**Kick-off memo: AC servo motor with absolute encoder**

Machine-tool builders who buy our drive components need an AC servo motor with built-in absolute encoder for heavy feed axes, some on ball screws and some on belts. We have our own lines and tooling and expect 10,000 motors a year. This is a mid-priced industrial product: cost matters, but a stopped machine costs the customer more.

**Performance**
- 30 N m lasting at standstill, 100 N m for 3 s, 5.5 kW at 3000 rpm, 4000 rpm at most.
- Shaft load: 1960 N radial at the middle of the shaft end, 590 N axial. No end play.
- Bearing life 20,000 h at 3000 rpm.
- Rotor inertia at most 0.010 kg m².
- Position: at least 500,000 steps a turn, true within 60 arcsec. Turns are counted with the power off.

**Must fit**
- 174 mm square flange: pilot 114.3 h7, 3 mm high; four M12 bolts on a 200 mm circle.
- Shaft end 35 mm × 79 mm, DIN 6885 keyway for a 10 × 8 key, three M6 threads in line at 10 mm pitch in its end.
- Existing 400 V amplifier: 22 A rms lasting, 80 A for 3 s. It reads position over RS-485, supplies 5 V and 6 V battery backup, and needs the winding temperature.
- Power plug: MIL-DTL-5015 size 22, four poles, from above.

**Limits**
- Within the flange's outline, connectors excepted. At most 265 mm behind the mounting face, and 145 mm above the shaft axis with the connector capped.
- At most 27 kg, with a safe way to lift it.

**Environment and service**
- Air to 40 °C, coolant splash, IP65. Insulation class F.
- A fitter must be able to change the encoder without taking the rotor out.

Processes and suppliers are open.

The designer's answer:

Distances along the shaft are measured backward from the mounting face.

## What sizes the motor

1. **Standstill sizes the copper, the peak sizes the joints.** 5.5 kW at 3000 rpm is 5500 / 314 = 17.5 N m, well under the 30 N m at stall. The 100 N m peak loads the key, bolts and magnets.

2. **The belt sizes the front bearing.** Bearing centres lie at 21 and 171.5 mm, and the 1960 N acts 39.5 mm ahead of the face. The front bearing carries 1960 × 211 / 150.5 = 2750 N, the rear one 790 N.

## Torque inside a 174 mm square

3. **Direct drive.** A 3:1 gear would need only 10 N m from the motor, but at 12,000 rpm, and would add backlash and a lubricated stage.

4. **The iron is the casing.** A 6 mm aluminium case would leave about 161 mm for iron. Torque goes with width squared, so the stack would grow from 110 to 127 mm. That still fits the length, but adds a long bored casting and a joint in the heat's path. Instead, octagonal sheets 173 mm across flats sit between two end housings. Four M6 × 160 class 10.9 bolts stand in the octagon's corners. At 11.7 kN each (580 MPa on 20.1 mm²), friction holds 4 × 11,700 × 0.1 × 0.084 = 390 N m against 100.

5. **Twelve wound teeth, eight poles.** A distributed winding's coils cross each other and would stand about 30 mm beyond the iron. Coils round single teeth stand 12 mm. The leads come in from the connector 7 to 39 mm behind the stack, and 30 mm coil ends would block most of that way.
   - Teeth are 18 mm wide at 1.35 T, with 76 turns each and four coils in parallel per phase. Torque per ampere is 3 × 4 × 76 × 1.35 × 0.018 × 0.110 / √2 = 1.7 N m. I allow 1.5 hot, so 30 N m takes 20 A.
   - Each coil has 23 m of 0.9 mm wire, 0.62 Ω, so a phase has 0.16 Ω. Loss is 3 × 20² × 0.16 = 190 W cold, about 270 W hot.
   - PPSU liners, PPS end insulators and wedges with a fin separate copper from iron and phase from phase.

6. **Surface magnets in two staggered rows.** Twelve slots and eight poles cog 24 times a turn, every 15°. A 7.5° stagger sets the rows against each other. The second block of rotor sheets is the first turned over, so one sheet serves both.
   - Sixteen NdFeB magnets are 6 mm thick in the middle. At 4000 rpm each pulls 0.07 × 0.0475 × 419² = 580 N. A 0.3 mm glass-fibre band carries this at about 45 MPa. The running gap is 0.7 mm.
   - Eight 11 mm holes lighten the core. Inertia is core 4.3 + magnets 2.5 + end plates 0.7 + shaft 0.6 = 8.1 × 10⁻³ kg m².

## Holding the shaft true in hot aluminium

7. **Front bearing locates, rear bearing slides.** The 6208 in front is wedged against its shoulders by two bevelled circlips, so its rings cannot shift in their seats. The 6205 behind slides against a 145 N wave spring, so the shaft can grow.

8. **Steel bushes in both housings.** Warmed by 65 K, an aluminium bore of 80 mm outgrows the bearing by about 0.05 mm and the ring would creep. Shrunk-in C45 bushes keep the seats. They are finished after shrinking, because the shrink closes them unevenly.

9. **Concentric by boring.** Each housing's 162 mm stator register and its bush seat are bored in one chucking. Four round sheets at each end of the stack form the spigot, with 0.02 mm radial play.

10. **C45 shaft.** Bending at the shoulder where the 35 mm end meets the journal is 32 × 89,200 / (π × 35³) = 21 MPa. The keyway stops 6 mm short of the oil seal.

## An encoder that comes out whole

11. **Own bearings and coupling.** A disc on the motor shaft would save two bearings, but heat would shift it against a reader only 0.4 mm away, and service would mean aligning glass in a workshop. The encoder therefore has its own spindle. An Oldham disc of PPS-GF40 joins the shafts, with 0.6 mm of axial room on each side. Its tongues are a light push in the slots, so there is no backlash.

12. **Optical tracks of 1024, 1023 and 992 lines.** Their phase differences give the absolute angle. Interpolating 1024 lines by 1024 gives 1,048,576 steps. The disc is centred within 0.003 mm at 19 mm radius, which is 33 arcsec. A magnet on the spindle's end serves the turn counter on battery.

## Keeping coolant out and current in

13. **Seals.** The front bearing enters through a 90 mm bore. A rubber-covered steel carrier closes that to a standard 35 × 50 × 7 seal, whose lip runs at 7.3 m/s. O-rings seal encoder and cover, gaskets both connectors, and liquid sealant the two housing joints and the bolt heads.

14. **Leads.** Three 6 mm² phase leads and an earth lead run through a hollow base to the upright receptacle. Its top, capped, is 129 mm above the axis. The earth lead has its own screw in the rear housing. The thermistor sits in a 4 kV sleeve and reports through the encoder. A moulded guard keeps leads off the rotor.

15. **Handling.** M8 threads at front left and rear right, seen from behind, take eye bolts. Two feet under the rear housing are level with the flange's edge.

## Making 10,000 a year

- **Housings:** A356, gravity die-cast, then machined. Bosses up to 31 mm across are too thick for sound pressure die casting. The process asks for draft and 1.2 mm of stock on machined faces.
- **Encoder base:** A380, pressure die-cast, since its walls are thin.
- **Sheets:** M400-50A, stamped in one die. Rotor sheets come from the middle of stator sheets.
- **Insulators, wedges, holder, cover:** injection moulded.
- **Shaft, bushes, spindle:** turned; shaft journals and spindle ground.
- **Bought:** bearings, clips, springs, magnets, wire, connectors, oil seal, O-rings, code disc, read head, emitter.

## Assembly and service

1. Pin and bond three blocks of 73 stator sheets with two 0.25 mm epoxy seams, cured between stops to 110 mm. Insulate, wind, wedge and varnish.
2. Key the rotor blocks to the shaft between end plates, glue the magnets and wind the band.
3. Shrink in both bushes and finish their bores. Fit the front bearing and its circlip, press the housing onto the shaft by the inner ring, fit the shaft circlip, then press on the rear bearing.
4. Put earth lug, grommet and wave spring in the rear housing. Add the stator, feeding the leads through the base, and fit the receptacle.
5. Lower the rotor between two centres, against the magnets' pull. Tighten the tie bolts and press in the seals.
6. Fit coupling, encoder and cover. Measure the encoder's zero and store it.

To change the encoder, undo four cover screws and prise at two notches. Unplug it, remove four M4 screws, and run two of them into the jacking threads.

## Check against the brief

- **30 N m at stall, 5.5 kW:** to be tested for temperature. The estimate is 20 A against 22.
- **100 N m for 3 s:** to be tested, at about 70 A against 73. The amplifier could give 80 A, but the receptacle's pins bear 73 A for short times, so the amplifier's current limit is set to 73 A, and the rating plate states it. Only 3 A are left in hand. The magnets' reserve against demagnetising when hot is thin too. Torque at 73 A with saturated iron must be worked out, and the rotor's heat: the magnets see 580 kA/m and bear 750 at 140 °C.
- **4000 rpm:** not shown. The band's 45 MPa is little for glass fibre, but the seal's lip runs dry in front of a sealed bearing and needs a grease filling. Back-EMF is 1.5 × 419 / √3 = 363 V hot and about 400 V cold, which leaves nothing for the winding's own drop. The amplifier must weaken the field; ask whether it can, since taking more than 3 of the 76 turns off each coil would push the peak current past the pins' 73 A.
- **Shaft loads:** to be tested. The front bush must resist 590 + 145 = 735 N of pull by its grip. Of that grip's 0.10 mm, a housing 100 K warmer takes about 0.09, so it needs more interference or a stop in front of its collar.
- **No end play:** missed at full axial load. The spring takes up the 6208's internal play against a backward push of up to 145 N, not 590 N. Before release, the single 6208 drawn here must give way to a back-to-back pair of angular-contact bearings, with a preload worked out to leave no play at 590 N. A nut on the shaft must clamp their inner rings, since a circlip cannot be trusted to draw them together.
- **Bearing life 20,000 h:** missed at full radial load. With C = 30 kN, (30 / 2.75)³ × 10⁶ / 180,000 = 7,200 h, and less with full thrust. About 1,400 N without thrust reaches 20,000 h. The pair must therefore be rated above 2.75 × ∛3600 = 42 kN, by a margin that has to be worked out for thrust, preload and the larger share of the belt's pull that the foremost bearing takes. It costs more, and a second bearing as wide as the 6208 takes up 18 of the 26 mm of length still free. The grease's life in the heat has to be worked out too.
- **Inertia:** met, 0.0081 kg m² against 0.010.
- **Steps, accuracy, turn count:** to be tested. Centring alone uses 33 of the 60 arcsec; a run against a master stores this for correction, but the coupling's error must still be added.
- **Flange, shaft and plug interfaces:** met: pilot 114.3 h7 × 3, four M12 on 200, shaft 35 × 79 with 10 mm keyway and three M6, four-pole size 22.
- **Amplifier link, battery and winding temperature:** to be tested; a ten-pin socket on the cover carries them.
- **Outline:** met as drawn; 239 mm behind the face, 129 mm of 145 above the axis. With the bearing pair and its nut, the length must be checked again against 265 mm.
- **Mass:** met, about 23 kg of 27. **Lifting:** met, two M8 threads for eye bolts, which DIN 580 rates at 140 kg each in a straight pull.
- **IP65, class F, 40 °C air:** to be tested. At 3000 rpm, an estimated 330 W of loss at 4 W/K brings the frame to 40 + 330 / 4 = 122 °C. The encoder board's chips and emitter are grades for 125 °C, but its connectors stop at 105 °C and the NBR seals at about 100 °C. Hotter grades must replace these, unless a heat calculation shows them cooler than the frame.
- **Encoder change:** met; the rotor stays in, but the new encoder's zero must be measured and stored.
- **Cost:** not costed; to be priced before release.

design.py (build123d, millimetres) builds the pieces and their assembly, and ends with product, the parts list, where each made piece names the folder of its shop programs. Its other words: bodies: what moves as one, the first standing still; joins: how the copies of a body hold; joints: a tree, each at 0 in the pose drawn; flexible: thin and springy; cables: drawn only; order: each copy with the way it comes from, and how far; show: about six seconds of the product at work; stands: false if it is held, hung or bolted down; mounted: what a wall, door or bench holds; in_place: wound, tied or threaded where it sits; yearly: how many are made in a year; spec: the ratings, loads, sizes and flows of such a product; drives: what moves each axis; tools: tool points with their payload; tolerances: datums, sizes and fits that matter, by piece. Part 1 of 3:

FILE: design.py
"""AC servo motor: 30 N m at stall, 5.5 kW at 3000 rpm, 4000 rpm at most, 400 V, 174 flange, with an absolute optical encoder.

Pieces are drawn with z along the shaft toward the rear and y up; angles run from +x, seen from behind.
"""

from functools import cache
from math import atan2, cos, degrees, radians, sin, tan

from build123d import *


# Outline, along the axis from the mounting face
FLANGE = 174
BODY = 173  # across the flats of the stator; the castings' draft takes up the difference
BODY_CORNER_R = 3
FRONT_L, STACK_L, REAR_L, COVER_L = 41, 110, 44, 44
STACK_END = FRONT_L + STACK_L
REAR_FACE = STACK_END + REAR_L

# Flange: 114.3 h7 pilot and four M12 bolts on a 200 circle, the 174-frame servo mount
FLANGE_T, FLANGE_TRIM = 8.5, 10.5
PILOT_D, PILOT_H = 114.29, 3
BOLT_CIRCLE, BOLT_HOLE, BOLT_BOSS_D, BOLT_BOSS_H = 200, 13.5, 31, 15
BOLT_SEAT_D, BOLT_SEAT_Z = 26, BOLT_BOSS_H - 1  # spot face and free room for an ISO 7089 washer and a socket
RIM_REACH, LUG_RIM_REACH = 125, 65  # degrees from the corner to which a spot face's rim lies free of the facet, and of the lifting lug
SEAT_RIMS = [(angle, angle - (LUG_RIM_REACH if angle == 135 else RIM_REACH), angle + RIM_REACH) for angle in range(45, 360, 90)]  # corner, start, end

# Both housings
STOCK = 1.2  # on the machined faces of these gravity die castings
LEAD_IN = 0.5
EDGE_BREAK = 0.4  # on the cut edges that a hand meets
OUTER_DRAFT, INNER_DRAFT = 0.75, 1.5
CAST_FILLET = 1.5
ROOM = 164  # across the flats inside
END_WALL = 5
RIB_T, RIB_FILLET = 4, 1.2
CORNER_R = 86  # tie bolts, spring pins and cover screws stand in the corners of the octagon
TIE_ANGLE, DOWEL_ANGLE = 22.5, 67.5
REAR_DOWEL_ANGLE = DOWEL_ANGLE + 180
CORNER_BOSS_D = 13
EYE_BOSS_ARC = 12  # degrees by which the corner boss beside a lifting lug runs on under its thread
REGISTER_D, REGISTER_DEPTH = 162, 2.5  # centres the stator; bored in one chucking with the seat of the bearing's bush
TIE_D, TIE_L, TIE_THREAD_L, TIE_HOLE, TIE_SINK_D, TIE_SINK = 6, 160, 24, 6.6, 11, 7
DOWEL_D, DOWEL_L, DOWEL_WALL, DOWEL_DEPTH = 5, 70, 1, 8  # ISO 8752 spring pins
LUG_X, LUG_R, LUG_ROOT, LUG_H, LUG_BLEND, FRONT_LUG_Z = 50, 10, 30, 30, 4, 24  # lifting lugs and feet
SLIDE_DRAFT = 2

# Tapped holes: thread, pitch, depth of thread, depth of drilling
TIE_THREAD = (TIE_D, 1, 18, 21)
EYE_THREAD = (8, 1.25, 15.5, 17.5)  # DIN 580 eye bolt, which goes in up to its collar
RECEPTACLE_THREAD = (3, 0.5, 10, 12)
M4_THREAD = (4, 0.7, 9.5, 11.5)
TIP_THREAD = (6, 1, 14, 18)
HOLDER_THREAD = (2.5, 0.45, 6.5, 8)
TIP_SINK_D, EYE_SINK_D = 7, 9.5  # 90 degree countersinks
DRILL_POINT = 0.3  # height of a 118 degree point over its diameter

# Bearings: bore, outside, width, inner ring's outside
FRONT_BEARING = (40, 80, 18, 52)  # 6208
REAR_BEARING = (25, 52, 15, 33.6)  # 6205
ENCODER_BEARING = (8, 16, 5, 10.6)  # 688
K5 = 0.01  # interference of the journals
FRONT_BEARING_Z, REAR_BEARING_Z = 12, 164
# Bevelled circlips wedge both rings of the front bearing against their shoulders, without end play
BORE_CLIP = (85, 2, 2.5)  # size 80: diameter and width of the groove's floor, thickness of the clip
SHAFT_CLIP = (36.5, 1.5, 1.75)  # size 40
CLIP_BEVEL, CLIP_RESERVE, CLIP_RELIEF = 15, 0.6, 0.3  # degrees; left between clip and floor; the groove runs on under the bearing
WAVE_OD, WAVE_ID, WAVE_T, WAVE_H, WAVES = 51, 43.4, 0.6, 2.4, 4  # preload spring for a 52 bore

# Front housing's hub, and the steel bush in it
FRONT_HUB_D, FRONT_HUB_END, FRONT_RIB_TOP = 98, 33, 20
FRONT_SEAT_MIDDLE, FRONT_SEAT_END = FRONT_BEARING_Z + FRONT_BEARING[2] / 2, FRONT_BEARING_Z + FRONT_BEARING[2]
FRONT_BUSH_OD, FRONT_BUSH_GRIP = 86.5, 0.1  # the least grip, which still holds when the hub is hot
FRONT_SEAT_D = FRONT_BEARING[1]  # JS7; the bore is sized last, after the bush is shrunk in
BUSH_COLLAR_D, BUSH_COLLAR_END, BUSH_LIP_D = 89.7, 13, 71

# Seal carrier and oil seal (DIN 3760 35 x 50 x 7)
CARRIER_D, CARRIER_T, CARRIER_BAND_D, CARRIER_STEP = 90, 8, 76, 0.3
SEAL_D, SEAL_T, SEAL_GRIP, CARRIER_GRIP = 50, 7, 0.3, 0.7
SEAL_END = CARRIER_T - PILOT_H
CORE_OD, CORE_ID, CORE_T, CORE_Z = 87, 53, 4.76, 1.6
CARRIER_MARKS = (10, 35.5, 4, 3)  # pairs, radius, length, angle of the first
SEAL_MARKS = (8, 22, 2, 40)
MARK_W, MARK_PITCH = 1, 2.6

# Rear housing, from its face on the stator
PARTING_Z = 25
REAR_DRAFT = 1.1
BASE_W, BASE_SWELL, BASE_TOP, BASE_CORNER_R, BASE_Z, BASE_BORE = 42, 0.4, 104.5, 4.5, 23, 32
BUSH_OD, BUSH_L, BUSH_GRIP, BUSH_PLAY = 58, 19, 0.09, 0.02  # the least grip; the G6 bore is sized last, after the bush is shrunk in
BUSH_END = REAR_BEARING_Z + REAR_BEARING[2] + WAVE_H - STACK_END
REAR_HUB_D, REAR_HUB_HOLE, WEB_T, REAR_RIB_H = 67, 32, 3, 6
ENCODER_SEAT_D, ENCODER_CIRCLE, ENCODER_ANGLE = 58, 74, 45
INNER_BOSS_D, INNER_BOSS_H = 10, 10
RING_OD, RING_ID, RING_H = 128, 118, 7  # locates the cover
COVER_O_RING = (123, 3, 123.4, 4.15, 3.4)  # bore, cord, groove's diameter and width, height of its middle
EARTH_X, GROMMET_X, GROMMET_HOLE = 51, -51, 6

# Stator: three bonded blocks, each turned a quarter on the last to even out the strip's crown.
# Blocks are stacked to height, not to count, and sorted in threes; their two seams of filled epoxy cure between stops, which sets STACK_L within 0.1.
SHEET_T, BLOCKS, BLOCK_SHEETS, END_SHEETS = 0.5, 3, 73, 4
BLOCK_L = BLOCK_SHEETS * SHEET_T
SEAM, SEAM_GROOVE = (STACK_L - BLOCKS * BLOCK_L) / (BLOCKS - 1), 0.4

# Its 12 teeth, at 1.35 T, and their insulation
TEETH, TOOTH_W, STATOR_BORE = 12, 18, 104
SLOT_TOP, SLOT_BOTTOM, SLOT_OPENING, SLOT_R, SLOT_TOP_R, TIP_R = 54.5, 74, 3.5, 1.3, 0.8, 0.3
HALF_PITCH = 180 / TEETH
SPIGOT_D = REGISTER_D - 0.04
IRON_START, IRON_END = FRONT_L - END_SHEETS * SHEET_T, STACK_END + END_SHEETS * SHEET_T
PIN_D, PIN_L, PIN_WALL, PIN_R, PIN_OUT = 4, 60, 0.8, 75.4, 1.8  # ISO 8752 spring pins, two from each end
INSULATOR_T, INSULATOR_ID, INSULATOR_OD, PIN_HOLE = 2, 105, 158.4, PIN_D + 0.2
GUARD_T, INNER_GUARD, OUTER_GUARD = 1.6, (17, 7.5), (17, 11)  # width and height
SADDLE_H = 2.5
COIL_WINDOW = IRON_END - IRON_START + 2 * (INSULATOR_T + SADDLE_H)
LINER_T, LINER_GAP = 0.5, SLOT_OPENING + 0.3  # between its two lips
COIL_IN, COIL_OUT, NEEDLE_LANE = 55.5, 71.3, 3.2  # the winding needle is 2.2 across
WEDGE_W, WEDGE_T, WEDGE_L = 9, 1, 132
FIN_T, FIN_H, FIN_LEAD, FIN_ROOT_R = 1.6, SLOT_BOTTOM - SLOT_TOP - 2 * LINER_T - 0.1, 1, 0.8
LEAD_GUARD_OD, LEAD_GUARD_ID, LEAD_GUARD_T, LEAD_GUARD_PILOT = 110, REAR_HUB_D + 3, 2, 3
LEAD_GUARD_Z = IRON_END + INSULATOR_T + INNER_GUARD[1]
THERMISTOR, SLEEVE_T, SLEEVE_L = (3, 10, 2.5), 0.5, 19
MIDDLE = FRONT_L + STACK_L / 2

# Rotor: 8 poles in two rows
POLES, STAGGER, ROTOR_SHEETS = 8, 7.5, round(STACK_L / SHEET_T)
CORE_D, CORE_BORE = 90, 45.1
MAGNET_T, MAGNET_EDGE, MAGNET_ARC, MAGNET_GAP = 6, 2.4, 42.5, 0.25
MAGNET_L = STACK_L / 2 - 2 * MAGNET_GAP
MAGNET_RIB = (1.5, 1)  # width, height
LIGHTENING_D, LIGHTENING_R = 11, 34
BAND_T = 0.3
PLATE_D, PLATE_BORE, PLATE_T, BALANCE_D, BALANCE_R = 100, 45, 4.76, 6, 39
ROTOR_KEY = (14, 9, 100, 5.5, 3.8)  # DIN 6885 A: width, height, length, depth in shaft and in hub

# Shaft: 35 +0.01/0 x 79 end with a DIN 6885 keyway for a 10 x 8 key
SHAFT_D, SHAFT_OUT, TIP_CHAMFER = 35.005, 79, 1
KEYWAY_W, KEYWAY_DEPTH, KEYWAY_L, TIP_PITCH = 10, 5, 70, 10
KEYWAY_BREAK = 0.3  # on its edges
SHAFT_ANGLE = 21  # of the keyway from the top
JOURNAL_START, COLLAR_D, SEAT_D, NECK_D, TAIL_D, SHAFT_END = 6, 49, PLATE_BORE + 0.05, 32, 20, 189
CENTRE_D, CENTRE_DEPTH = 8, 6.9  # 60 degree centre, deeper than the coupling's slot
COLLAR_END, SEAT_END = FRONT_L - PLATE_T, STACK_END + 7

# Power receptacle: MIL-DTL-5015 shell size 22, 1 3/8-18 UNEF, four size 8 pins, which bear 46 A for good and 73 A for short times
RECEPTACLE_W, RECEPTACLE_T, RECEPTACLE_PITCH, RECEPTACLE_HOLE = 40.5, 2.5, 31.8, 3.2
SHELL_D, SHELL_NECK_D, SHELL_H, SHELL_BACK_D, SHELL_BACK, PIN_PITCH, BARREL_END = 34.7, 32.6, 20, 30, 8, 11, 15
GASKET_T, GASKET_FITTED = 1, 0.8
POWER_GASKET = (RECEPTACLE_W + 0.7, RECEPTACLE_PITCH, 3.2, BASE_BORE)  # width, pitch, holes, bore
RECEPTACLE_Y = BASE_TOP + GASKET_FITTED
CAP_D, CAP_H, CAP_LIP_D, CAP_T, CAP_GRIP = 36.5, 15.5, 39.5, 1.1, 0.6

# Encoder, from the rear housing's end face
SLOT_W, SLOT_DEPTH, COUPLING_D, COUPLING_T, COUPLING_PLAY, TONGUE_H = 4, 3.5, 18, 2, 0.6, 3.3
TONGUE_W, TONGUE_L, TONGUE_STOCK = SLOT_W + 0.005, COUPLING_D - 2, 0.2  # graded to a light push in the slots, without backlash
SPIGOT_L, ENCODER_FLANGE_D, ENCODER_FLANGE_T, ENCODER_PLAY = 6, 84, 4, 0.03
ENCODER_O_RING = (54, 2, 54.8, 2.65, -2.9)
JACK_D = 4  # two of its M4 screws, run into these threads, lift the encoder out
SKIM = 0.5  # on the machined faces of its pressure die casting
TOWER_D, TOWER_ID, DECK_D, DECK_Z, DECK_T, LEDGE_Z = 57, 51, 50, 18, 4, 16.5
BOSS_D, BOSS_START, BOSS_END, BOSS_HOLE = 22, 1.5, 19.5, 13.5
ENCODER_BEARING_Z, SPACER_L, SPACER_ID = 4, 3, 8.1
SPINDLE_SEAT_D = ENCODER_BEARING[1] + 0.02  # the outer rings slide in it until they are bonded
SPINDLE_SPRING = (15.7, 12.6, 0.2, 0.7, 3)  # outside, inside, thickness, fitted height, waves
SPRING_Z = ENCODER_BEARING_Z - SPINDLE_SPRING[3]
SECOND_BEARING_Z = ENCODER_BEARING_Z + ENCODER_BEARING[2] + SPACER_L
HUB_Z = SECOND_BEARING_Z + ENCODER_BEARING[2]
SNAP_RING = (16.6, 1, 1.1)  # groove, thickness, groove's width
SNAP_GROOVE_Z = HUB_Z + SNAP_RING[1] - SNAP_RING[2]  # the spring holds the ring on the groove's rear wall
HEAD_START = SHAFT_END - REAR_FACE + COUPLING_T + 2 * COUPLING_PLAY
HEAD_D, HEAD_END, HUB_NOSE_D, SPINDLE_D, HUB_SEAT_D = 12, 2, 10.4, ENCODER_BEARING[0] + 0.005, 7.97
HUB_NOSE, HUB_FLANGE_D, HUB_FLANGE, HUB_SPIGOT_D, HUB_L, HUB_BORE = 3, 20, 5, 11.8, 8, 8  # the spigot leaves the disc room to be centred
DISC_D, DISC_BORE, DISC_T, TRACK_R = 46, 12, 1.1, 19
ARRAY_W, ARRAY_H, RETICLE_W, RETICLE_T = 5, 0.9, 4, 1.1  # the reticle ends 0.4 under the disc's chrome
TURN_MAGNET_D, TURN_MAGNET_T, POCKET_D, POCKET_DEPTH = 6, 2.5, 6.1, 1.5
HOLDER_H, HOLDER_WALL, HOLDER_R, HOLDER_ANGLE, POST_D, HOLDER_HOLE = 13.5, 2, 28.5, 90, 7, 2.9
SEAT_W, SEAT_T = 9, 3.5
LED_D, LED_RIM_D, LED_CAN, LED_H, LENS_R, LED_PITCH, LED_HOLE = 4.7, 5.4, 4.5, 6, 2.1, 2.54, 0.7  # TO-46 can with a lens
BOARD_T, BOARD_D, BOARD_HOLE = 1.6, 66, 2.7
BOARD_Z = LEDGE_Z + HOLDER_H
DETECTOR_W, DETECTOR_IN, DETECTOR_OUT, DETECTOR_PITCH, DETECTOR_SCREW_R, DETECTOR_HOLE = 22, 12.5, 37, 16, 16.5, 2.2
DETECTOR_PIN_D, DETECTOR_PIN_L, DETECTOR_PIN_PITCH, DETECTOR_PIN_R, DETECTOR_PIN_HOLE = 2, 6, 16, 21, 2.05
HEADER_R, DETECTOR_HEADER_R = 28, 33.5
SIGNAL_HEADER, THERMISTOR_HEADER, DETECTOR_HEADER = (10.75, 4.2, 4.25), (5.75, 4.2, 4.25), (10, 4.25, 2.9)  # width, depth, height

# Rear cover
RIM_H, RIM_DRAFT, RIM_EDGE_R, COVER_WALL = 10, 2, 2, 2.5
COVER_FILLET, COVER_RIB_FILLET = COVER_WALL / 2, 0.6  # inside corners: between walls, and at the ribs' roots
DOME_D, DOME_TOP_D, DOME_EDGE_R, SKIRT_ID = 133.4, 124, 5, RING_OD + 0.4
CUP_ID, CUP_OD, CUP_FLOOR, M4_HOLE = 9.6, 13.1, 3, 4.5
PRY_W, PRY_H, PRY_DEPTH, PRY_ANGLE = 8, 2, 6, 45  # two notches for a screwdriver
TURRET_W, TURRET_Y, TURRET_T, TURRET_END = 29, 66.8, 4.2, 41
SOCKET_Z, SOCKET_W, SOCKET_T, SOCKET_PITCH, SOCKET_D, SOCKET_HOLE, SOCKET_BACK = 26, 24, 2, 16, 12, 12.5, 9
SIGNAL_GASKET = (SOCKET_W + 1.2, SOCKET_PITCH, 3, SOCKET_HOLE)
INSERT_D, INSERT_L, INSERT_DEPTH, INSERT_WALL = 3.5, 4, 4.5, 5.9
LABEL = (70, 40, 0.2)

CAP_HEADS = {2.5: (4.5, 2), 4: (7, 3), 6: (10, 5)}  # ISO 4762: head, key
PAN_HEADS = {2: (4, 1.6), 2.5: (5, 2.1), 3: (5.6, 2.4), 4: (8, 3.1)}  # ISO 7045: head, height
M4_WASHER, WASHER_T, SPRING_WASHER_T, LUG_T = (9, 4.3), 0.8, 0.5, 0.8


def polar(r, angle):
    return r * cos(radians(angle)), r * sin(radians(angle))


def slope(length, angle):
    return length * tan(radians(angle))


def section(*points):
    """A half section through the axis, from (radius, z) corners; a third number rounds its corner."""
    with BuildSketch(Plane.XZ) as sketch:
        Polygon(*[point[:2] for point in points], align=None)
        for r, z, *rounding in points:
            if rounding:
                fillet(sketch.vertices().sort_by_distance((r, z))[0], *rounding)
    return sketch.sketch


def octagon(flats, z=0, corner=BODY_CORNER_R):
    with BuildSketch(Plane.XY.offset(z)) as sketch:
        RegularPolygon(flats / 2, 8, major_radius=False, rotation=TIE_ANGLE)
        fillet(sketch.vertices(), corner)
    return sketch.sketch


def level(y):
    """A level plane at height y that faces up: its x is the piece's z, its y the piece's x."""
    return Plane((0, y, 0), x_dir=(0, 0, 1), z_dir=(0, 1, 0))


def drafted_pin(d, length, draft=INNER_DRAFT, tip=0):
    """A boss or core pin that narrows from d at z = 0 along +z, with a radius at its tip."""
    with BuildPart() as pin:
        Cone(d / 2, d / 2 - slope(length, draft), length, align=(Align.CENTER, Align.CENTER, Align.MIN))
        if tip:
            fillet(pin.edges().sort_by(Axis.Z)[-1], tip)
    return pin.part


def tapped_hole(d, pitch, depth, drilled, sink=0):
    """A blind tapped hole that enters at z = 0 and runs along +z, countersunk to the diameter sink."""
    core = round(d - pitch + 0.001, 1) if d > 2.5 else d - pitch
    mouth = [(sink / 2, 0), (d / 2, (sink - d) / 2)] if sink else [(d / 2, 0)]
    with BuildPart() as hole:
        revolve(section((0, 0), *mouth, (d / 2, depth), (core / 2, depth), (core / 2, drilled), (0, drilled + DRILL_POINT * core)))
    return hole.part


def dowel_hole():
    """Reamed to the spring pin's depth, and drilled a little further."""
    return tapped_hole(DOWEL_D, 0.2, DOWEL_DEPTH, DOWEL_DEPTH + 2)


def clip_wall(clip, r):
    """Where the bevelled front wall of a circlip's groove lies, r from the axis."""
    floor_d, floor_w, _ = clip
    return FRONT_BEARING_Z + CLIP_RELIEF - floor_w - slope(abs(r - floor_d / 2), CLIP_BEVEL)


def clip_groove(clip, r):
    """The corners of that groove in a seat of radius r, from the front."""
    floor, rear = clip[0] / 2, FRONT_BEARING_Z + CLIP_RELIEF
    return [(r, clip_wall(clip, r)), (floor, clip_wall(clip, floor)), (floor, rear), (r, rear)]


DOWN = (180, 0, 0)  # turns +z to -z
INWARD = (90, 0, 0)  # turns +z to -y
OUTWARD = (-90, 0, 0)  # turns +z to +y


# ---------------------------------------------------------------- housings


def housing_room(depth):
    """The room for the end turns, from the mouth at z = 0, with a boss in each corner; the one at the upper right lifting lug is wider."""
    bosses = REGISTER_D / 2 - STOCK + CORNER_BOSS_D / 2
    with BuildPart() as room:
        with BuildSketch() as mouth:
            RegularPolygon(ROOM / 2, 8, major_radius=False, rotation=TIE_ANGLE)
            with PolarLocations(bosses, 7, DOWEL_ANGLE + 45, 315):
                Circle(CORNER_BOSS_D / 2, mode=Mode.SUBTRACT)
            SlotArc(CenterArc((0, 0), bosses, DOWEL_ANGLE - EYE_BOSS_ARC, EYE_BOSS_ARC, mode=Mode.PRIVATE), CORNER_BOSS_D, mode=Mode.SUBTRACT)
            fillet(mouth.vertices(), 4)
        extrude(amount=depth, taper=INNER_DRAFT)
        fillet(room.faces().sort_by(Axis.Z)[-1].edges(), CAST_FILLET)
    return room.part


def ribs(start, height, angle=0):
    """Eight ribs from the hub into the wall, standing on z = 0."""
    end = ROOM / 2 + 1
    with BuildPart() as star:
        with BuildSketch():
            with PolarLocations((start + end) / 2, 8, angle):
                Rectangle(end - start, RIB_T + 2 * slope(height, 2.5))
        extrude(amount=height, taper=2.5)
    return star.part


def lug(z):
    """A round-ended lug about z that stands through the upper right facet; the top flat trims it."""
    with BuildPart() as part:
        with BuildSketch(level(FLANGE / 2 - LUG_H)):
            with Locations((z, LUG_X / 2)):
                SlotCenterToCenter(LUG_X, 2 * (LUG_R + slope(LUG_H, SLIDE_DRAFT)), rotation=90)
        extrude(amount=2 * LUG_H, taper=SLIDE_DRAFT)
    return part.part


def blended_lug(z):
    """The lug with its blend into a patch of the facet."""
    facet = Plane(Pos(0, 0, z) * Rot(0, 0, 45) * Pos(FLANGE / 2 - 0.4, 0, 0) * Rot(0, 90, 0))
    with BuildPart() as part:
        add(lug(z))
        with BuildSketch(facet):
            Rectangle(2 * (LUG_R + LUG_BLEND + 2), FLANGE)
        extrude(amount=-2 * LUG_H)
        fillet([e for e in part.edges(Select.NEW) if abs(facet.to_local_coords(e.center()).Z) < 0.01 and e.center().X > 10], LUG_BLEND)
        with Locations((LUG_ROOT, FLANGE / 2 - LUG_H - LUG_BLEND, z)):
            Box(2 * LUG_H, 2 * LUG_H, 2 * LUG_H, align=(Align.MIN, Align.MIN, Align.CENTER), mode=Mode.INTERSECT)
    return part.part


def bolt_boss():
    """Round, and blended into the facet that lies toward -x."""
    facet = (FLANGE - BOLT_CIRCLE) / 2 - 0.3
    with BuildPart() as boss:
        with BuildSketch() as plan:
            Circle(BOLT_BOSS_D / 2)
            with Locations((facet, 0)):
                Rectangle(3.5, BOLT_BOSS_D + 4, align=(Align.MAX, Align.CENTER))
            fillet([v for v in plan.vertices() if abs(v.Y) < BOLT_BOSS_D / 2], CAST_FILLET)
        extrude(amount=BOLT_BOSS_H - FLANGE_T + 1, taper=2)
        fillet(boss.faces().sort_by(Axis.Z)[-1].edges().filter_by(GeomType.CIRCLE), 0.8)
    return boss.part


def lug_notch():
    """Between the front lug and the flange."""
    with BuildPart() as notch:
        with BuildSketch(level(FLANGE / 2)):
            with Locations((FLANGE_T - 0.8, 2 - LUG_X)):
                Rectangle(FRONT_LUG_Z - FLANGE_T + 1.6, LUG_R + 4, align=(Align.MIN, Align.MAX))
        extrude(amount=-LUG_H, taper=SLIDE_DRAFT)
    return notch.part


@cache
def front_casting():
    length = FRONT_L + 2 * STOCK
    with BuildPart() as part:
        with BuildSketch(Plane.XY.offset(-STOCK)) as plate:
            Rectangle(FLANGE, FLANGE)
            chamfer(plate.vertices(), FLANGE_TRIM)
        extrude(amount=FLANGE_T + STOCK, taper=OUTER_DRAFT)
        with Locations((0, 0, FLANGE_T - 1)), PolarLocations(BOLT_CIRCLE / 2, 4, 45):
            add(bolt_boss())
        add(lug_notch(), mode=Mode.SUBTRACT)
        extrude(octagon(FLANGE, -STOCK), amount=length, taper=OUTER_DRAFT)
        # lifting lug, flush with the top flat
        add(mirror(lug(FRONT_LUG_Z), Plane.YZ, mode=Mode.PRIVATE))
        with BuildSketch(level(FLANGE / 2 + 1)):
            with Locations((2, -LUG_ROOT)):
                Rectangle(FRONT_LUG_Z - 2, LUG_X - LUG_ROOT - 0.5, align=(Align.MIN, Align.MAX))
        extrude(amount=-LUG_H, taper=-SLIDE_DRAFT)
        with BuildSketch(Plane.XY.offset(-STOCK)):
            Rectangle(FLANGE, FLANGE)
        extrude(amount=length, taper=OUTER_DRAFT, mode=Mode.INTERSECT)
        pilot = PILOT_D / 2 + STOCK
        revolve(section((0, 0), (pilot + 3, 0), (pilot + 3, -STOCK), (pilot + 0.2, -STOCK, CAST_FILLET), (pilot, -PILOT_H - STOCK), (0, -PILOT_H - STOCK)))
        # room, bearing hub and ribs
        with Locations(Location((0, 0, FRONT_L + STOCK), (0, 180, 0))):
            add(housing_room(FRONT_L + STOCK - END_WALL), mode=Mode.SUBTRACT)
        hub = section((0, 0), (FRONT_HUB_D / 2 + 5, 0), (FRONT_HUB_D / 2 + 5, END_WALL), (FRONT_HUB_D / 2 + 0.6, END_WALL + 7), (FRONT_HUB_D / 2, FRONT_HUB_END - 1), (FRONT_HUB_D / 2 - 1, FRONT_HUB_END), (0, FRONT_HUB_END))
        revolve(hub)
        with Locations((0, 0, END_WALL - 1)):
            add(ribs(FRONT_HUB_D / 2 - 2, FRONT_RIB_TOP - END_WALL + 1))
        fillet(part.edges(Select.NEW), RIB_FILLET)
        seal, seat, step = CARRIER_D / 2 - STOCK, FRONT_BUSH_OD / 2 - STOCK, BUSH_COLLAR_END - STOCK
        core = section((0, -PILOT_H - STOCK), (seal + 0.3, -PILOT_H - STOCK), (seal - 0.3, step, 1), (seat + 0.2, step), (seat - 0.6, FRONT_HUB_END), (0, FRONT_HUB_END))
        revolve(core, mode=Mode.SUBTRACT)
        with Locations((0, 0, -STOCK)), PolarLocations(BOLT_CIRCLE / 2, 4, 45):
            add(drafted_pin(BOLT_HOLE - 2, BOLT_BOSS_H + STOCK, 3), mode=Mode.SUBTRACT)
    return part.part


def register(face, way):
    """The section that is turned off a housing's joint face; way is the direction into the housing."""
    r = REGISTER_D / 2
    return section((r - 5, face - 2 * way), (FLANGE, face - 2 * way), (FLANGE, face), (r + LEAD_IN, face), (r, face + way * LEAD_IN), (r, face + way * REGISTER_DEPTH), (r - 5, face + way * REGISTER_DEPTH))


def rim_break(arc):
    """The chamfer on a spot face's rim, from the x axis round."""
    r = BOLT_SEAT_D / 2
    with BuildPart() as cut:
        revolve(section((r - 0.1, -EDGE_BREAK - 0.1), (r + EDGE_BREAK + 0.1, 0.1), (r - 0.1, 0.1)), revolution_arc=arc)
    return cut.part


def make_front_housing():
    pilot, seal, seat = PILOT_D / 2, CARRIER_D / 2, FRONT_BUSH_OD / 2
    with BuildPart() as part:
        add(front_casting())
        turned = section(
            (0, -PILOT_H - 2), (FLANGE, -PILOT_H - 2), (FLANGE, 0), (pilot, 0), (pilot, LEAD_IN - PILOT_H), (pilot - LEAD_IN, -PILOT_H),
            (seal + LEAD_IN, -PILOT_H), (seal, 1 - PILOT_H), (seal, BUSH_COLLAR_END), (seat + LEAD_IN, BUSH_COLLAR_END), (seat, BUSH_COLLAR_END + LEAD_IN), (seat, FRONT_HUB_END + 1), (0, FRONT_HUB_END + 1))
        revolve(turned, mode=Mode.SUBTRACT)
        revolve(register(FRONT_L, -1), mode=Mode.SUBTRACT)
        with PolarLocations(BOLT_CIRCLE / 2, 4, 45):
            Hole(BOLT_HOLE / 2, BOLT_BOSS_H + 1)
        # spot faces; the upper left one also hollows the flank of the lifting lug
        with BuildSketch(Plane.XY.offset(BOLT_SEAT_Z)):
            with PolarLocations(BOLT_CIRCLE / 2, 4, 45):
                Circle(BOLT_SEAT_D / 2)
        extrude(amount=FRONT_L, mode=Mode.SUBTRACT)
        with PolarLocations(CORNER_R, 4, TIE_ANGLE):
            Hole(TIE_SINK_D / 2, TIE_SINK)
            Hole(TIE_HOLE / 2)
        # broken edges: the flange's outline, the mouths in its face, the mounting holes in their spot faces, and the rims of these
        flange_edges = part.edges().filter_by_position(Axis.Z, -0.01, 0.01).filter_by(lambda e: e.center().length > pilot + 1)
        seat_edges = part.edges().filter_by_position(Axis.Z, BOLT_SEAT_Z - 0.01, BOLT_SEAT_Z + 0.01).filter_by(GeomType.CIRCLE).group_by(SortBy.RADIUS)[0]
        chamfer(flange_edges + seat_edges, EDGE_BREAK)
        for angle, start, end in SEAT_RIMS:
            with Locations(Location((*polar(BOLT_CIRCLE / 2, angle), BOLT_BOSS_H), (0, 0, start))):
                add(rim_break(end - start), mode=Mode.SUBTRACT)
        with Locations(Location((*polar(CORNER_R, DOWEL_ANGLE), FRONT_L), DOWN)):
            add(dowel_hole(), mode=Mode.SUBTRACT)
        with Locations(Location((-LUG_X, FLANGE / 2, FRONT_LUG_Z), INWARD)):
            add(tapped_hole(*EYE_THREAD, EYE_SINK_D), mode=Mode.SUBTRACT)
    return part.part


def make_front_bush():
    # Shrunk-in steel seat of the locating bearing, with its shoulder and the circlip's groove; its collar takes the thrust
    seat, outside, collar, lip, c = FRONT_SEAT_D / 2, (FRONT_BUSH_OD + FRONT_BUSH_GRIP) / 2, BUSH_COLLAR_D / 2, BUSH_LIP_D / 2, LEAD_IN
    with BuildPart() as part:
        revolve(section((seat + c, SEAL_END), (collar - c, SEAL_END), (collar, SEAL_END + c), (collar, BUSH_COLLAR_END), (outside, BUSH_COLLAR_END), (outside, FRONT_HUB_END - c), (outside - c, FRONT_HUB_END),
                        (lip, FRONT_HUB_END), (lip, FRONT_SEAT_END), (seat, FRONT_SEAT_END), *clip_groove(BORE_CLIP, seat)[::-1], (seat, SEAL_END + c)))
    return part.part


def connector_base():
    """Square, and a little wider at the parting than at its ends."""
    front, back, half = BASE_Z - BASE_W / 2, BASE_Z + BASE_W / 2, BASE_W / 2
    with BuildPart() as part:
        with BuildSketch(level(ROOM / 2)) as plan:
            Polygon((front, -half), (PARTING_Z, -half - BASE_SWELL), (back, -half), (back, half), (PARTING_Z, half + BASE_SWELL), (front, half), align=None)
            fillet([v for v in plan.vertices() if abs(v.X - PARTING_Z) > 1], BASE_CORNER_R)
        extrude(amount=BASE_TOP + STOCK - ROOM / 2)
    return part.part


def base_core():
    """The way for the leads, from the top of the connector base into the room."""
    with BuildPart() as core:
        with Locations(Location((0, BASE_TOP + STOCK, BASE_Z), INWARD)):
            add(drafted_pin(BASE_BORE + 0.6, BASE_TOP - ROOM / 2 + 3, 2))
    return core.part


@cache
def rear_casting():
    floor, back, hub_start = REAR_L - END_WALL, REAR_L + STOCK, BUSH_END - BUSH_L
    with BuildPart() as part:
        extrude(octagon(FLANGE, PARTING_Z), amount=-PARTING_Z - STOCK, taper=REAR_DRAFT)
        extrude(octagon(FLANGE, PARTING_Z), amount=back - PARTING_Z, taper=REAR_DRAFT)
        # lifting lug and two feet, flush with the flats
        eye = blended_lug(PARTING_Z)
        add([eye, eye.rotate(Axis.Z, 180), mirror(eye, Plane.XZ, mode=Mode.PRIVATE)])
        with BuildPart(mode=Mode.INTERSECT):
            for length in (-PARTING_Z - STOCK, back - PARTING_Z):
                with BuildSketch(Plane.XY.offset(PARTING_Z)):
                    Rectangle(FLANGE, FLANGE)
                extrude(amount=length, taper=REAR_DRAFT)
        add(connector_base())
        root = [e for e in part.edges(Select.NEW) if e.center().Y > FLANGE / 2 - 1]
        fillet(root, 0.9)
        # room, bearing hub, ribs, screw bosses and locating ring
        with Locations((0, 0, -STOCK)):
            add(housing_room(floor + STOCK), mode=Mode.SUBTRACT)
        hub = REAR_HUB_D / 2
        revolve(section((0, hub_start - STOCK), (hub, hub_start - STOCK), (hub + 0.7, floor - 1.5), (hub + 2.2, floor), (hub + 2.2, floor + 1), (0, floor + 1)))
        with Locations(Location((0, 0, floor + 1), DOWN)):
            add(ribs(hub - 2, REAR_RIB_H + 1, TIE_ANGLE))
            fillet(part.edges(Select.NEW), RIB_FILLET)
            with PolarLocations(ENCODER_CIRCLE / 2, 4, ENCODER_ANGLE):
                add(drafted_pin(INNER_BOSS_D, INNER_BOSS_H + 1, 3, tip=1))
            with Locations((EARTH_X, 0)):
                add(drafted_pin(INNER_BOSS_D + 1, INNER_BOSS_H + 1, 3))
            fillet(part.edges(Select.NEW), CAST_FILLET)
        ring_in, ring_out = RING_ID / 2 - STOCK, RING_OD / 2 + STOCK
        revolve(section((ring_in - 3, REAR_L), (ring_out + 3, REAR_L), (ring_out + 3, back), (ring_out + 0.2, back, CAST_FILLET), (ring_out - 0.2, back + RING_H), (ring_in + 0.2, back + RING_H), (ring_in - 0.3, back, CAST_FILLET), (ring_in - 3, back)))
        bush, seat, hole, web = BUSH_OD / 2 - STOCK, ENCODER_SEAT_D / 2 - STOCK, REAR_HUB_HOLE / 2 - STOCK, BUSH_END + WEB_T
        core = section((0, hub_start - STOCK), (bush, hub_start - STOCK), (bush - 0.8, BUSH_END - STOCK, CAST_FILLET), (hole, BUSH_END - STOCK), (hole - 0.3, web), (seat - 0.6, web, CAST_FILLET), (seat, back), (0, back))
        revolve(core, mode=Mode.SUBTRACT)
        add(base_core(), mode=Mode.SUBTRACT)
    return part.part


def make_rear_housing():
    hub_start, bush, seat, ring = BUSH_END - BUSH_L, BUSH_OD / 2, ENCODER_SEAT_D / 2, RING_OD / 2
    _, _, groove_d, groove_w, groove_z = COVER_O_RING
    top, low, high = REAR_L + RING_H, REAR_L + groove_z - groove_w / 2, REAR_L + groove_z + groove_w / 2
    with BuildPart() as part:
        add(rear_casting())
        revolve(register(0, 1), mode=Mode.SUBTRACT)
        revolve(section((0, hub_start - 2), (bush + 7, hub_start - 2), (bush + 7, hub_start), (bush + LEAD_IN, hub_start), (bush, hub_start + LEAD_IN), (bush, BUSH_END), (0, BUSH_END)), mode=Mode.SUBTRACT)
        Hole(REAR_HUB_HOLE / 2)
        turned = section(
            (0, top + 2), (FLANGE, top + 2), (FLANGE, REAR_L), (ring, REAR_L), (ring, low), (groove_d / 2, low), (groove_d / 2, high), (ring, high),
            (ring, top - LEAD_IN), (ring - LEAD_IN, top), (RING_ID / 2, top), (RING_ID / 2, REAR_L), (seat + LEAD_IN, REAR_L), (seat, REAR_L - 1.2), (seat, REAR_L - SPIGOT_L - 1), (0, REAR_L - SPIGOT_L - 1))
        revolve(turned, mode=Mode.SUBTRACT)
        with BuildSketch(level(BASE_TOP)):
            with Locations((BASE_Z, 0)):
                Rectangle(BASE_W + 2, BASE_W + 2)
        extrude(amount=2, mode=Mode.SUBTRACT)
        chamfer(part.faces().sort_by(Axis.Y)[-1].outer_wire().edges(), EDGE_BREAK)
        with Locations(Location((0, BASE_TOP, BASE_Z), INWARD)), GridLocations(RECEPTACLE_PITCH, RECEPTACLE_PITCH, 2, 2):
            add(tapped_hole(*RECEPTACLE_THREAD), mode=Mode.SUBTRACT)
        with Locations(Location((LUG_X, FLANGE / 2, PARTING_Z), INWARD)):
            add(tapped_hole(*EYE_THREAD, EYE_SINK_D), mode=Mode.SUBTRACT)
        with PolarLocations(CORNER_R, 4, TIE_ANGLE):
            add(tapped_hole(*TIE_THREAD), mode=Mode.SUBTRACT)
        with Locations(polar(CORNER_R, REAR_DOWEL_ANGLE)):
            add(dowel_hole(), mode=Mode.SUBTRACT)
        with Locations((EARTH_X, 0, REAR_L - END_WALL - INNER_BOSS_H)):
            add(tapped_hole(*M4_THREAD), mode=Mode.SUBTRACT)
        with Locations(Location((0, 0, REAR_L), DOWN)):
            with PolarLocations(ENCODER_CIRCLE / 2, 4, ENCODER_ANGLE):
                add(tapped_hole(*M4_THREAD), mode=Mode.SUBTRACT)
            with PolarLocations(CORNER_R, 4, -DOWEL_ANGLE):
                add(tapped_hole(*M4_THREAD), mode=Mode.SUBTRACT)
            with Locations((GROMMET_X, 0)):
                Hole(GROMMET_HOLE / 2, END_WALL + 1)
    return part.part


def make_bearing_bush():
    # Shrunk-in steel seat in which the rear bearing slides
    with BuildPart() as part:
        with BuildSketch():
            Circle((BUSH_OD + BUSH_GRIP) / 2)
            Circle((REAR_BEARING[1] + BUSH_PLAY) / 2, mode=Mode.SUBTRACT)
        extrude(amount=BUSH_L)
        chamfer(part.edges().filter_by(GeomType.CIRCLE), LEAD_IN)
    return part.part


# ---------------------------------------------------------------- stator


def slot_half_width(x):
    """Half the width of the slot between two parallel-sided teeth, x from the axis."""
    return slope(x, HALF_PITCH) - TOOTH_W / 2 / cos(radians(HALF_PITCH))


def slot_corners():
    """One slot on the x axis: (x, y, radius) from the opening round to the opening."""
    half = [(SLOT_TOP, SLOT_OPENING / 2, TIP_R), (SLOT_TOP, slot_half_width(SLOT_TOP), SLOT_TOP_R), (SLOT_BOTTOM, slot_half_width(SLOT_BOTTOM), SLOT_R)]
    mouth = STATOR_BORE / 2 - 2
    return [(mouth, -SLOT_OPENING / 2, 0), *[(x, -y, r) for x, y, r in half], *half[::-1], (mouth, SLOT_OPENING / 2, 0)]


@cache
def slots():
    with BuildSketch() as slot:
        Polygon(*[(x, y) for x, y, _ in slot_corners()], align=None)
        for x, y, r in slot_corners():
            if r:
                fillet(slot.vertices().sort_by_distance((x, y))[0], r)
    with BuildSketch() as pattern:
        with PolarLocations(0, TEETH, HALF_PITCH):
            add(slot.sketch)
    return pattern.sketch


def stator_layer(flats, thickness):
    with BuildPart() as part:
        with BuildSketch():
            add(octagon(flats))
            Circle(STATOR_BORE / 2, mode=Mode.SUBTRACT)
            add(slots(), mode=Mode.SUBTRACT)
            with PolarLocations(CORNER_R, 4, TIE_ANGLE):
                Circle(TIE_HOLE / 2, mode=Mode.SUBTRACT)
            with PolarLocations(CORNER_R, 4, DOWEL_ANGLE):
                Circle(DOWEL_D / 2, mode=Mode.SUBTRACT)
            with PolarLocations(PIN_R, 4):
                Circle(PIN_D / 2, mode=Mode.SUBTRACT)
        extrude(amount=thickness)
    return part.part


def make_stator_sheet():
    return stator_layer(BODY, SHEET_T)


def make_block_seam():
    # Wiped off at the outside before it cures, which leaves a fine groove round the stack
    return stator_layer(BODY - 2 * SEAM_GROOVE, SEAM)


def make_end_sheet():
    # Four at each end of the stack, pinned to it, make the spigot that centres a housing
    with BuildPart() as part:
        with BuildSketch():
            Circle(SPIGOT_D / 2)
            Circle(STATOR_BORE / 2, mode=Mode.SUBTRACT)
            add(slots(), mode=Mode.SUBTRACT)
            with PolarLocations(PIN_R, 4):
                Circle(PIN_D / 2, mode=Mode.SUBTRACT)
        extrude(amount=SHEET_T)
    return part.part


def make_end_insulator():
    # Sits on the ends of two stack pins. Each coil runs between two guards and over two saddle ribs, which back the liners' ends
    inner, outer = COIL_IN - GUARD_T / 2 - 0.1, COIL_OUT + GUARD_T / 2 + 0.1
    with BuildPart() as part:
        with BuildSketch():
            Circle(INSULATOR_OD / 2)
            Circle(INSULATOR_ID / 2, mode=Mode.SUBTRACT)
            add(slots(), mode=Mode.SUBTRACT)
            with PolarLocations(PIN_R, 2):
                Circle(PIN_HOLE / 2, mode=Mode.SUBTRACT)
        extrude(amount=INSULATOR_T)
        for r, (width, height) in ((inner, INNER_GUARD), (outer, OUTER_GUARD)):
            with BuildSketch(Plane.XY.offset(INSULATOR_T)):
                with PolarLocations(r, TEETH):
                    RectangleRounded(GUARD_T, width, 0.5)
            extrude(amount=height, taper=1)
        with BuildSketch(Plane.XY.offset(INSULATOR_T)):
            with PolarLocations((inner + outer) / 2, TEETH), GridLocations(1, TOOTH_W - GUARD_T - 0.2, 1, 2):
                RectangleRounded(outer - inner - 0.4, GUARD_T, 0.3)
        extrude(amount=SADDLE_H, taper=1)
    return part.part


def make_slot_liner():
    # Insulates the floor and flanks of a slot and under both tooth tips; its lips lap the wedge by 2.6, and it ends 4.5 beyond the iron
    half = [(SLOT_TOP, LINER_GAP / 2), (SLOT_TOP, slot_half_width(SLOT_TOP)), (SLOT_BOTTOM, slot_half_width(SLOT_BOTTOM))]
    with BuildPart() as part:
        with BuildSketch():
            with BuildLine():
                FilletPolyline(*[(x, -y) for x, y in half], *half[::-1], radius=(SLOT_TOP_R, SLOT_R, SLOT_R, SLOT_TOP_R))
                offset(amount=LINER_T, side=Side.LEFT)
            make_face()
        extrude(amount=COIL_WINDOW / 2, both=True)
    return part.part


def make_slot_wedge():
    # T section: the head shuts the slot, and the fin is the phase separator, which stands in the needle's lane down to the floor and parts the end turns too
    with BuildPart() as part:
        with BuildSketch() as head:
            Rectangle(WEDGE_W, WEDGE_L)
            chamfer(head.vertices(), 2.5)
        extrude(amount=WEDGE_T)
        with BuildSketch():
            Rectangle(FIN_T, WEDGE_L - 1)
        extrude(amount=FIN_H, taper=0.6)
        fillet(part.edges(Select.NEW).filter_by(Axis.Y), FIN_ROOT_R)
        chamfer(part.edges().filter_by(Axis.X).group_by(Axis.Z)[-1], FIN_LEAD)
    return part.part


def coil_build(r):
    """How thick a coil is, r out along its tooth: it leaves half the needle's lane free."""
    return slope(r, HALF_PITCH) - NEEDLE_LANE / 2 / cos(radians(HALF_PITCH)) - TOOTH_W / 2 - LINER_T


def make_coil():
    # 76 turns of one 0.9 mm wire, needle-wound round the tooth on the x axis; the copper fills 52% of this section and 31% of the slot
    width = TOOTH_W + 2 * LINER_T
    with BuildPart() as part:
        for r in (COIL_IN, COIL_OUT):
            build = coil_build(r)
            with BuildSketch(Plane.YZ.offset(r)):
                RectangleRounded(width + 2 * build, COIL_WINDOW + 2 * build, build + 1)
        loft()
        Box(2 * FLANGE, width, COIL_WINDOW, mode=Mode.SUBTRACT)
    return part.part


def make_lead_guard():
    # Lies on the rear insulator's inner guards and closes in on the bearing hub, so that no lead can reach the rotor
    bore, rim, pilot, t = LEAD_GUARD_ID / 2, LEAD_GUARD_OD / 2, COIL_IN - GUARD_T - 0.2, LEAD_GUARD_T
    with BuildPart() as part:
        revolve(section((bore, 0), (pilot - t - 0.1, 0, 0.6), (pilot - t + 0.1, -LEAD_GUARD_PILOT), (pilot - LEAD_IN, -LEAD_GUARD_PILOT), (pilot - 0.05, LEAD_IN - LEAD_GUARD_PILOT), (pilot, 0),
                        (rim, 0), (rim - 0.03, t, 0.3), (bore + LEAD_IN, t)))
    return part.part


def make_thermistor():
    with BuildPart() as part:
        Box(*THERMISTOR, align=(Align.CENTER, Align.MIN, Align.MIN))
        fillet(part.edges().filter_by(Axis.Y), 0.6)
    return part.part


def make_thermistor_sleeve():
    # Reinforced insulation between the winding and the encoder's 5 V circuit: shut at one end, and 8 longer than the bead at the other
    width, _, height = THERMISTOR
    with BuildPart() as part:
        Box(width + 2 * SLEEVE_T, SLEEVE_L, height + 2 * SLEEVE_T, align=(Align.CENTER, Align.CENTER, Align.MIN))
        fillet(part.edges().filter_by(Axis.Y), 0.6 + SLEEVE_T)
        with BuildSketch(Plane.XZ.offset(-SLEEVE_L / 2)):
            with Locations((0, SLEEVE_T + height / 2)):
                RectangleRounded(width, height, 0.6)
        extrude(amount=SLEEVE_L - 2 * SLEEVE_T, mode=Mode.SUBTRACT)
    return part.part


def make_star_splice():
    with BuildPart() as part:
        Box(8, 14, 7.5, align=(Align.CENTER, Align.CENTER, Align.MIN))
        fillet(part.edges().filter_by(Axis.Y), 2)
    return part.part


# ---------------------------------------------------------------- rotor


def make_shaft():
    end, journal, rear = SHAFT_D / 2, (FRONT_BEARING[0] + K5) / 2, (REAR_BEARING[0] + K5) / 2
    rear_end = REAR_BEARING_Z + REAR_BEARING[2]
    key_w, _, key_l, key_depth, _ = ROTOR_KEY
    c = LEAD_IN
    with BuildPart() as part:
        outline = section(
            (0, -SHAFT_OUT), (end - TIP_CHAMFER, -SHAFT_OUT), (end, TIP_CHAMFER - SHAFT_OUT), (end, JOURNAL_START), (journal - c, JOURNAL_START), (journal, JOURNAL_START + c),
            *clip_groove(SHAFT_CLIP, journal), (journal, FRONT_SEAT_END),
            (COLLAR_D / 2, FRONT_SEAT_END), (COLLAR_D / 2, COLLAR_END), (SEAT_D / 2, COLLAR_END), (SEAT_D / 2, SEAT_END - 1), (SEAT_D / 2 - c, SEAT_END),
            (NECK_D / 2, SEAT_END), (NECK_D / 2, REAR_BEARING_Z), (rear, REAR_BEARING_Z), (rear, rear_end + c), (rear - c, rear_end + 1),
            (TAIL_D / 2, rear_end + 1), (TAIL_D / 2, SHAFT_END - c), (TAIL_D / 2 - c, SHAFT_END), (CENTRE_D / 2, SHAFT_END), (0, SHAFT_END - CENTRE_DEPTH))
        revolve(outline)
        # keyway, open at the tip
        with BuildSketch(level(end - KEYWAY_DEPTH)):
            with Locations((-SHAFT_OUT, 0)):
                SlotOverall(2 * KEYWAY_L, KEYWAY_W)
        extrude(amount=KEYWAY_DEPTH + 1, mode=Mode.SUBTRACT)
        chamfer(part.edges(Select.LAST).filter_by_position(Axis.Y, end - TIP_CHAMFER, end + 1), KEYWAY_BREAK)
        # seat of the rotor key and slot for the coupling
        with BuildSketch(level(SEAT_D / 2 - key_depth)):
            with Locations((MIDDLE, 0)):
                SlotOverall(key_l, key_w)
        extrude(amount=key_depth + 1, mode=Mode.SUBTRACT)
        with Locations((0, 0, SHAFT_END)):
            Box(TAIL_D + 2, SLOT_W, 2 * SLOT_DEPTH, mode=Mode.SUBTRACT)
        with Locations((0, 0, -SHAFT_OUT)), GridLocations(TIP_PITCH, 1, 3, 1):
            add(tapped_hole(*TIP_THREAD, TIP_SINK_D), mode=Mode.SUBTRACT)
    return part.part


POLE_ANGLE = 90 + 180 / POLES + STAGGER / 2  # of the first pole on a rotor sheet, whose keyway is at 90


def rotor_outline():
    rib_w, rib_h = MAGNET_RIB
    with BuildSketch() as sketch:
        Circle(CORE_D / 2)
        with PolarLocations(CORE_D / 2, POLES, POLE_ANGLE + 180 / POLES):
            RectangleRounded(2 * rib_h, rib_w, TIP_R)
    return sketch.sketch


def rotor_bore():
    key_w, _, _, _, hub_depth = ROTOR_KEY
    with BuildSketch() as sketch:
        Circle(CORE_BORE / 2)
        RectangleRounded(key_w + 0.04, CORE_BORE / 2 + hub_depth, TIP_R, align=(Align.CENTER, Align.MIN))
    return sketch.sketch


def make_rotor_sheet():
    # The keyway lies half the stagger off a rib, so that the second block is the first turned over
    with BuildPart() as part:
        with BuildSketch():
            add(rotor_outline())
            add(rotor_bore(), mode=Mode.SUBTRACT)
            with PolarLocations(LIGHTENING_R, POLES, POLE_ANGLE):
                Circle(LIGHTENING_D / 2, mode=Mode.SUBTRACT)
        extrude(amount=SHEET_T)
    return part.part


def make_end_plate():
    # Non-magnetic; its holes take balance weights
    with BuildPart() as part:
        with BuildSketch():
            Circle(PLATE_D / 2)
            Circle(PLATE_BORE / 2, mode=Mode.SUBTRACT)
        extrude(amount=PLATE_T)
        chamfer(part.edges().filter_by(GeomType.CIRCLE).group_by(Axis.Z)[-1].sort_by(SortBy.RADIUS)[0], LEAD_IN)
        with PolarLocations(BALANCE_R, POLES):
            Hole(BALANCE_D / 2)
    return part.part

def make_magnet():
    # Crowned: its edges are 0.4 as thick as its middle. The peak current puts 580 kA/m on them, and the grade bears 750 at 140 C
    r, half = CORE_D / 2, MAGNET_ARC / 2
    with BuildPart() as part:
        with BuildSketch():
            with BuildLine():
                ThreePointArc(polar(r, -half), (r, 0), polar(r, half))
                Line(polar(r, half), polar(r + MAGNET_EDGE, half))
                ThreePointArc(polar(r + MAGNET_EDGE, half), (r + MAGNET_T, 0), polar(r + MAGNET_EDGE, -half))
                Line(polar(r + MAGNET_EDGE, -half), polar(r, -half))
            make_face()
        extrude(amount=MAGNET_L)
    return part.part


def tube(outside, inside, length):
    with BuildPart() as part:
        with BuildSketch():
            Circle(outside / 2)
            Circle(inside / 2, mode=Mode.SUBTRACT)
        extrude(amount=length)
    return part.part


def make_magnet_band():
    return tube(CORE_D + 2 * (MAGNET_T + BAND_T), CORE_D + 2 * MAGNET_T, STACK_L)


def make_rotor_key():
    width, height, length, _, _ = ROTOR_KEY
    with BuildPart() as part:
        with BuildSketch(level(0)):
            SlotOverall(length, width)
        extrude(amount=height)
        chamfer(part.edges().group_by(Axis.Y)[-1], LEAD_IN)
    return part.part


# ---------------------------------------------------------------- bearings, clips and seals


def ball_d(bore, outside):
    return 0.3 * (outside - bore)


def inner_ring(bore, outside, width, ring):
    with BuildPart() as part:
        add(tube(ring, bore, width))
        chamfer(part.edges().filter_by(GeomType.CIRCLE).group_by(SortBy.RADIUS)[0], min(width / 15, 1))
        with Locations((0, 0, width / 2)):
            Torus((bore + outside) / 4, ball_d(bore, outside) / 2 + 0.02, mode=Mode.SUBTRACT)  # raceway
    return part.part


def outer_ring(bore, outside, width, ring):
    """With the balls and the two seals, which lie a little below its faces."""
    inside, land, r, c, sunk = ring / 2 + 0.1, (outside - ring + bore) / 2, outside / 2, min(width / 15, 1), width / 30
    with BuildPart() as part:
        revolve(section((inside, sunk), (land, sunk), (land, 0), (r - c, 0), (r, c), (r, width - c), (r - c, width), (land, width), (land, width - sunk), (inside, width - sunk)))
        with Locations((0, 0, width / 2)):
            Torus((bore + outside) / 4, ball_d(bore, outside) / 2)
    return part.part


def circlip(groove, width, thickness, gap, eye=0):
    """An open ring; width is negative if it stands inward from its groove."""
    radii = sorted((groove / 2, groove / 2 + width))
    with BuildPart() as part:
        with BuildSketch():
            Circle(radii[1])
            Circle(radii[0], mode=Mode.SUBTRACT)
            Rectangle(gap, groove, align=(Align.CENTER, Align.MIN), mode=Mode.SUBTRACT)
            if eye:
                turn = 57 * (gap / 2 + 1.2 * eye) / (groove / 2 + width)
                with Locations(polar(groove / 2 + 0.85 * width, 90 - turn), polar(groove / 2 + 0.85 * width, 90 + turn)):
                    Circle(1.1 * eye)
                    Circle(eye / 2, mode=Mode.SUBTRACT)
        extrude(amount=thickness)
    return part.part


def bevelled_circlip(clip, width, gap):
    """In its place before the front bearing; its rim bears on the groove's bevel."""
    floor_d, _, thickness = clip
    way = 1 if width > 0 else -1
    floor, near = floor_d / 2, floor_d / 2 + 4 * way
    with BuildPart() as part:
        with Locations((0, 0, FRONT_BEARING_Z - thickness)):
            add(circlip(floor_d + 2 * CLIP_RESERVE * way, width, thickness, gap, 2.5))
        revolve(section((floor, 0), (floor, clip_wall(clip, floor)), (near, clip_wall(clip, near)), (near, 0)), mode=Mode.SUBTRACT)
    return part.part


def wave_spring(outside, inside, thickness, fitted, waves):
    # One turn with a gap, as fitted
    steps, swing = 8 * waves, (fitted - thickness) / 2
    with BuildPart() as part:
        for k in range(1, steps):
            angle = 360 * k / steps
            height = fitted / 2 + swing * sin(radians(waves * angle))
            with BuildSketch(Plane.XZ.rotated((0, 0, angle))):
                with Locations(((outside + inside) / 4, height)):
                    Rectangle((outside - inside) / 2, thickness)
        loft()
    return part.part


def marks(pairs, radius, length, angle):
    """Pairs of dents from the pins that hold the steel in the mould."""
    with BuildSketch() as sketch:
        with PolarLocations(radius, pairs, angle), GridLocations(1, MARK_PITCH, 1, 2):
            RectangleRounded(length, MARK_W, 0.3)
    return sketch.sketch


def make_carrier_core():
    return tube(CORE_OD, CORE_ID, CORE_T)


def carrier_jacket():
    r, bore, band = (CARRIER_D + CARRIER_GRIP) / 2, SEAL_D / 2, CARRIER_BAND_D / 2
    with BuildPart() as part:
        revolve(section((bore + LEAD_IN, CARRIER_STEP), (band, CARRIER_STEP), (band + CARRIER_STEP, 0), (r - LEAD_IN, 0), (r, LEAD_IN), (r, CARRIER_T - 1), (r - LEAD_IN, CARRIER_T),
                        (bore - 1.5, CARRIER_T), (bore - 1.5, SEAL_T), (bore, SEAL_T), (bore, CARRIER_STEP + LEAD_IN)))
        extrude(marks(*CARRIER_MARKS), amount=CARRIER_T, mode=Mode.SUBTRACT)
    return part.part


def make_seal_carrier():
    """Rubber over a steel ring; it shuts the bore through which the front bearing goes in."""
    with BuildPart() as part:
        add(carrier_jacket())
        with Locations((0, 0, CORE_Z)):
            add(make_carrier_core(), mode=Mode.SUBTRACT)
    return part.part


def make_oil_seal():
    r, lip = (SEAL_D + SEAL_GRIP) / 2, SHAFT_D / 2
    with BuildPart() as part:
        revolve(section((r - LEAD_IN, 0), (r, LEAD_IN), (r, SEAL_T - 1), (r - LEAD_IN, SEAL_T), (r - 2, SEAL_T), (r - 2, 2), (lip + 2.2, 2), (lip + 2, 4), (lip + 2.4, 6.4), (lip + 0.8, 6.4),
                        (lip - 0.2, 5.2), (lip + 0.9, 3), (lip + 0.9, 1.6), (lip, 0.8), (lip, 0.4), (lip + 1.5, 0.6), (lip + 1.9, 0)))
        with Locations((0, 0, 5.2)):
            Torus(lip + 2.6, 0.8)  # garter spring
        extrude(marks(*SEAL_MARKS), amount=0.6, mode=Mode.SUBTRACT)
    return part.part


def o_ring(bore, cord, groove, *_):
    """Stretched onto the floor of its groove."""
    with BuildPart() as part:
        Torus((max(bore, groove) + cord) / 2, cord / 2)
    return part.part


# ---------------------------------------------------------------- connectors


def square_flange(width, pitch, hole, bore=0):
    with BuildSketch() as sketch:
        RectangleRounded(width, width, (width - pitch) / 2)
        with GridLocations(pitch, pitch, 2, 2):
            Circle(hole / 2, mode=Mode.SUBTRACT)
        if bore:
            Circle(bore / 2, mode=Mode.SUBTRACT)
    return sketch.sketch


def make_power_receptacle():
    r, neck, top = SHELL_D / 2, SHELL_NECK_D / 2, RECEPTACLE_T + SHELL_H
    with BuildPart() as part:
        extrude(square_flange(RECEPTACLE_W, RECEPTACLE_PITCH, RECEPTACLE_HOLE), amount=RECEPTACLE_T)
        revolve(section((0, -SHELL_BACK), (SHELL_BACK_D / 2, -SHELL_BACK), (SHELL_BACK_D / 2, 0), (neck + 0.5, 0), (neck + 0.5, RECEPTACLE_T + 2), (neck, RECEPTACLE_T + 2.5), (neck, RECEPTACLE_T + 6), (r, RECEPTACLE_T + 7),
                        (r, top - 1), (r - 1, top), (r - 3, top), (r - 3, RECEPTACLE_T + 2), (0, RECEPTACLE_T + 2)))
        with Locations((0, r - 3, top - 9)):
            Box(2.4, 3, 17)  # polarising key
        with GridLocations(PIN_PITCH, PIN_PITCH, 2, 2):
            Cylinder(1.8, top - 4, align=(Align.CENTER, Align.CENTER, Align.MIN))
            Cylinder(3, BARREL_END, align=(Align.CENTER, Align.CENTER, Align.MAX))
    return part.part


def make_power_gasket():
    with BuildPart() as part:
        extrude(square_flange(*POWER_GASKET), amount=GASKET_T)
    return part.part
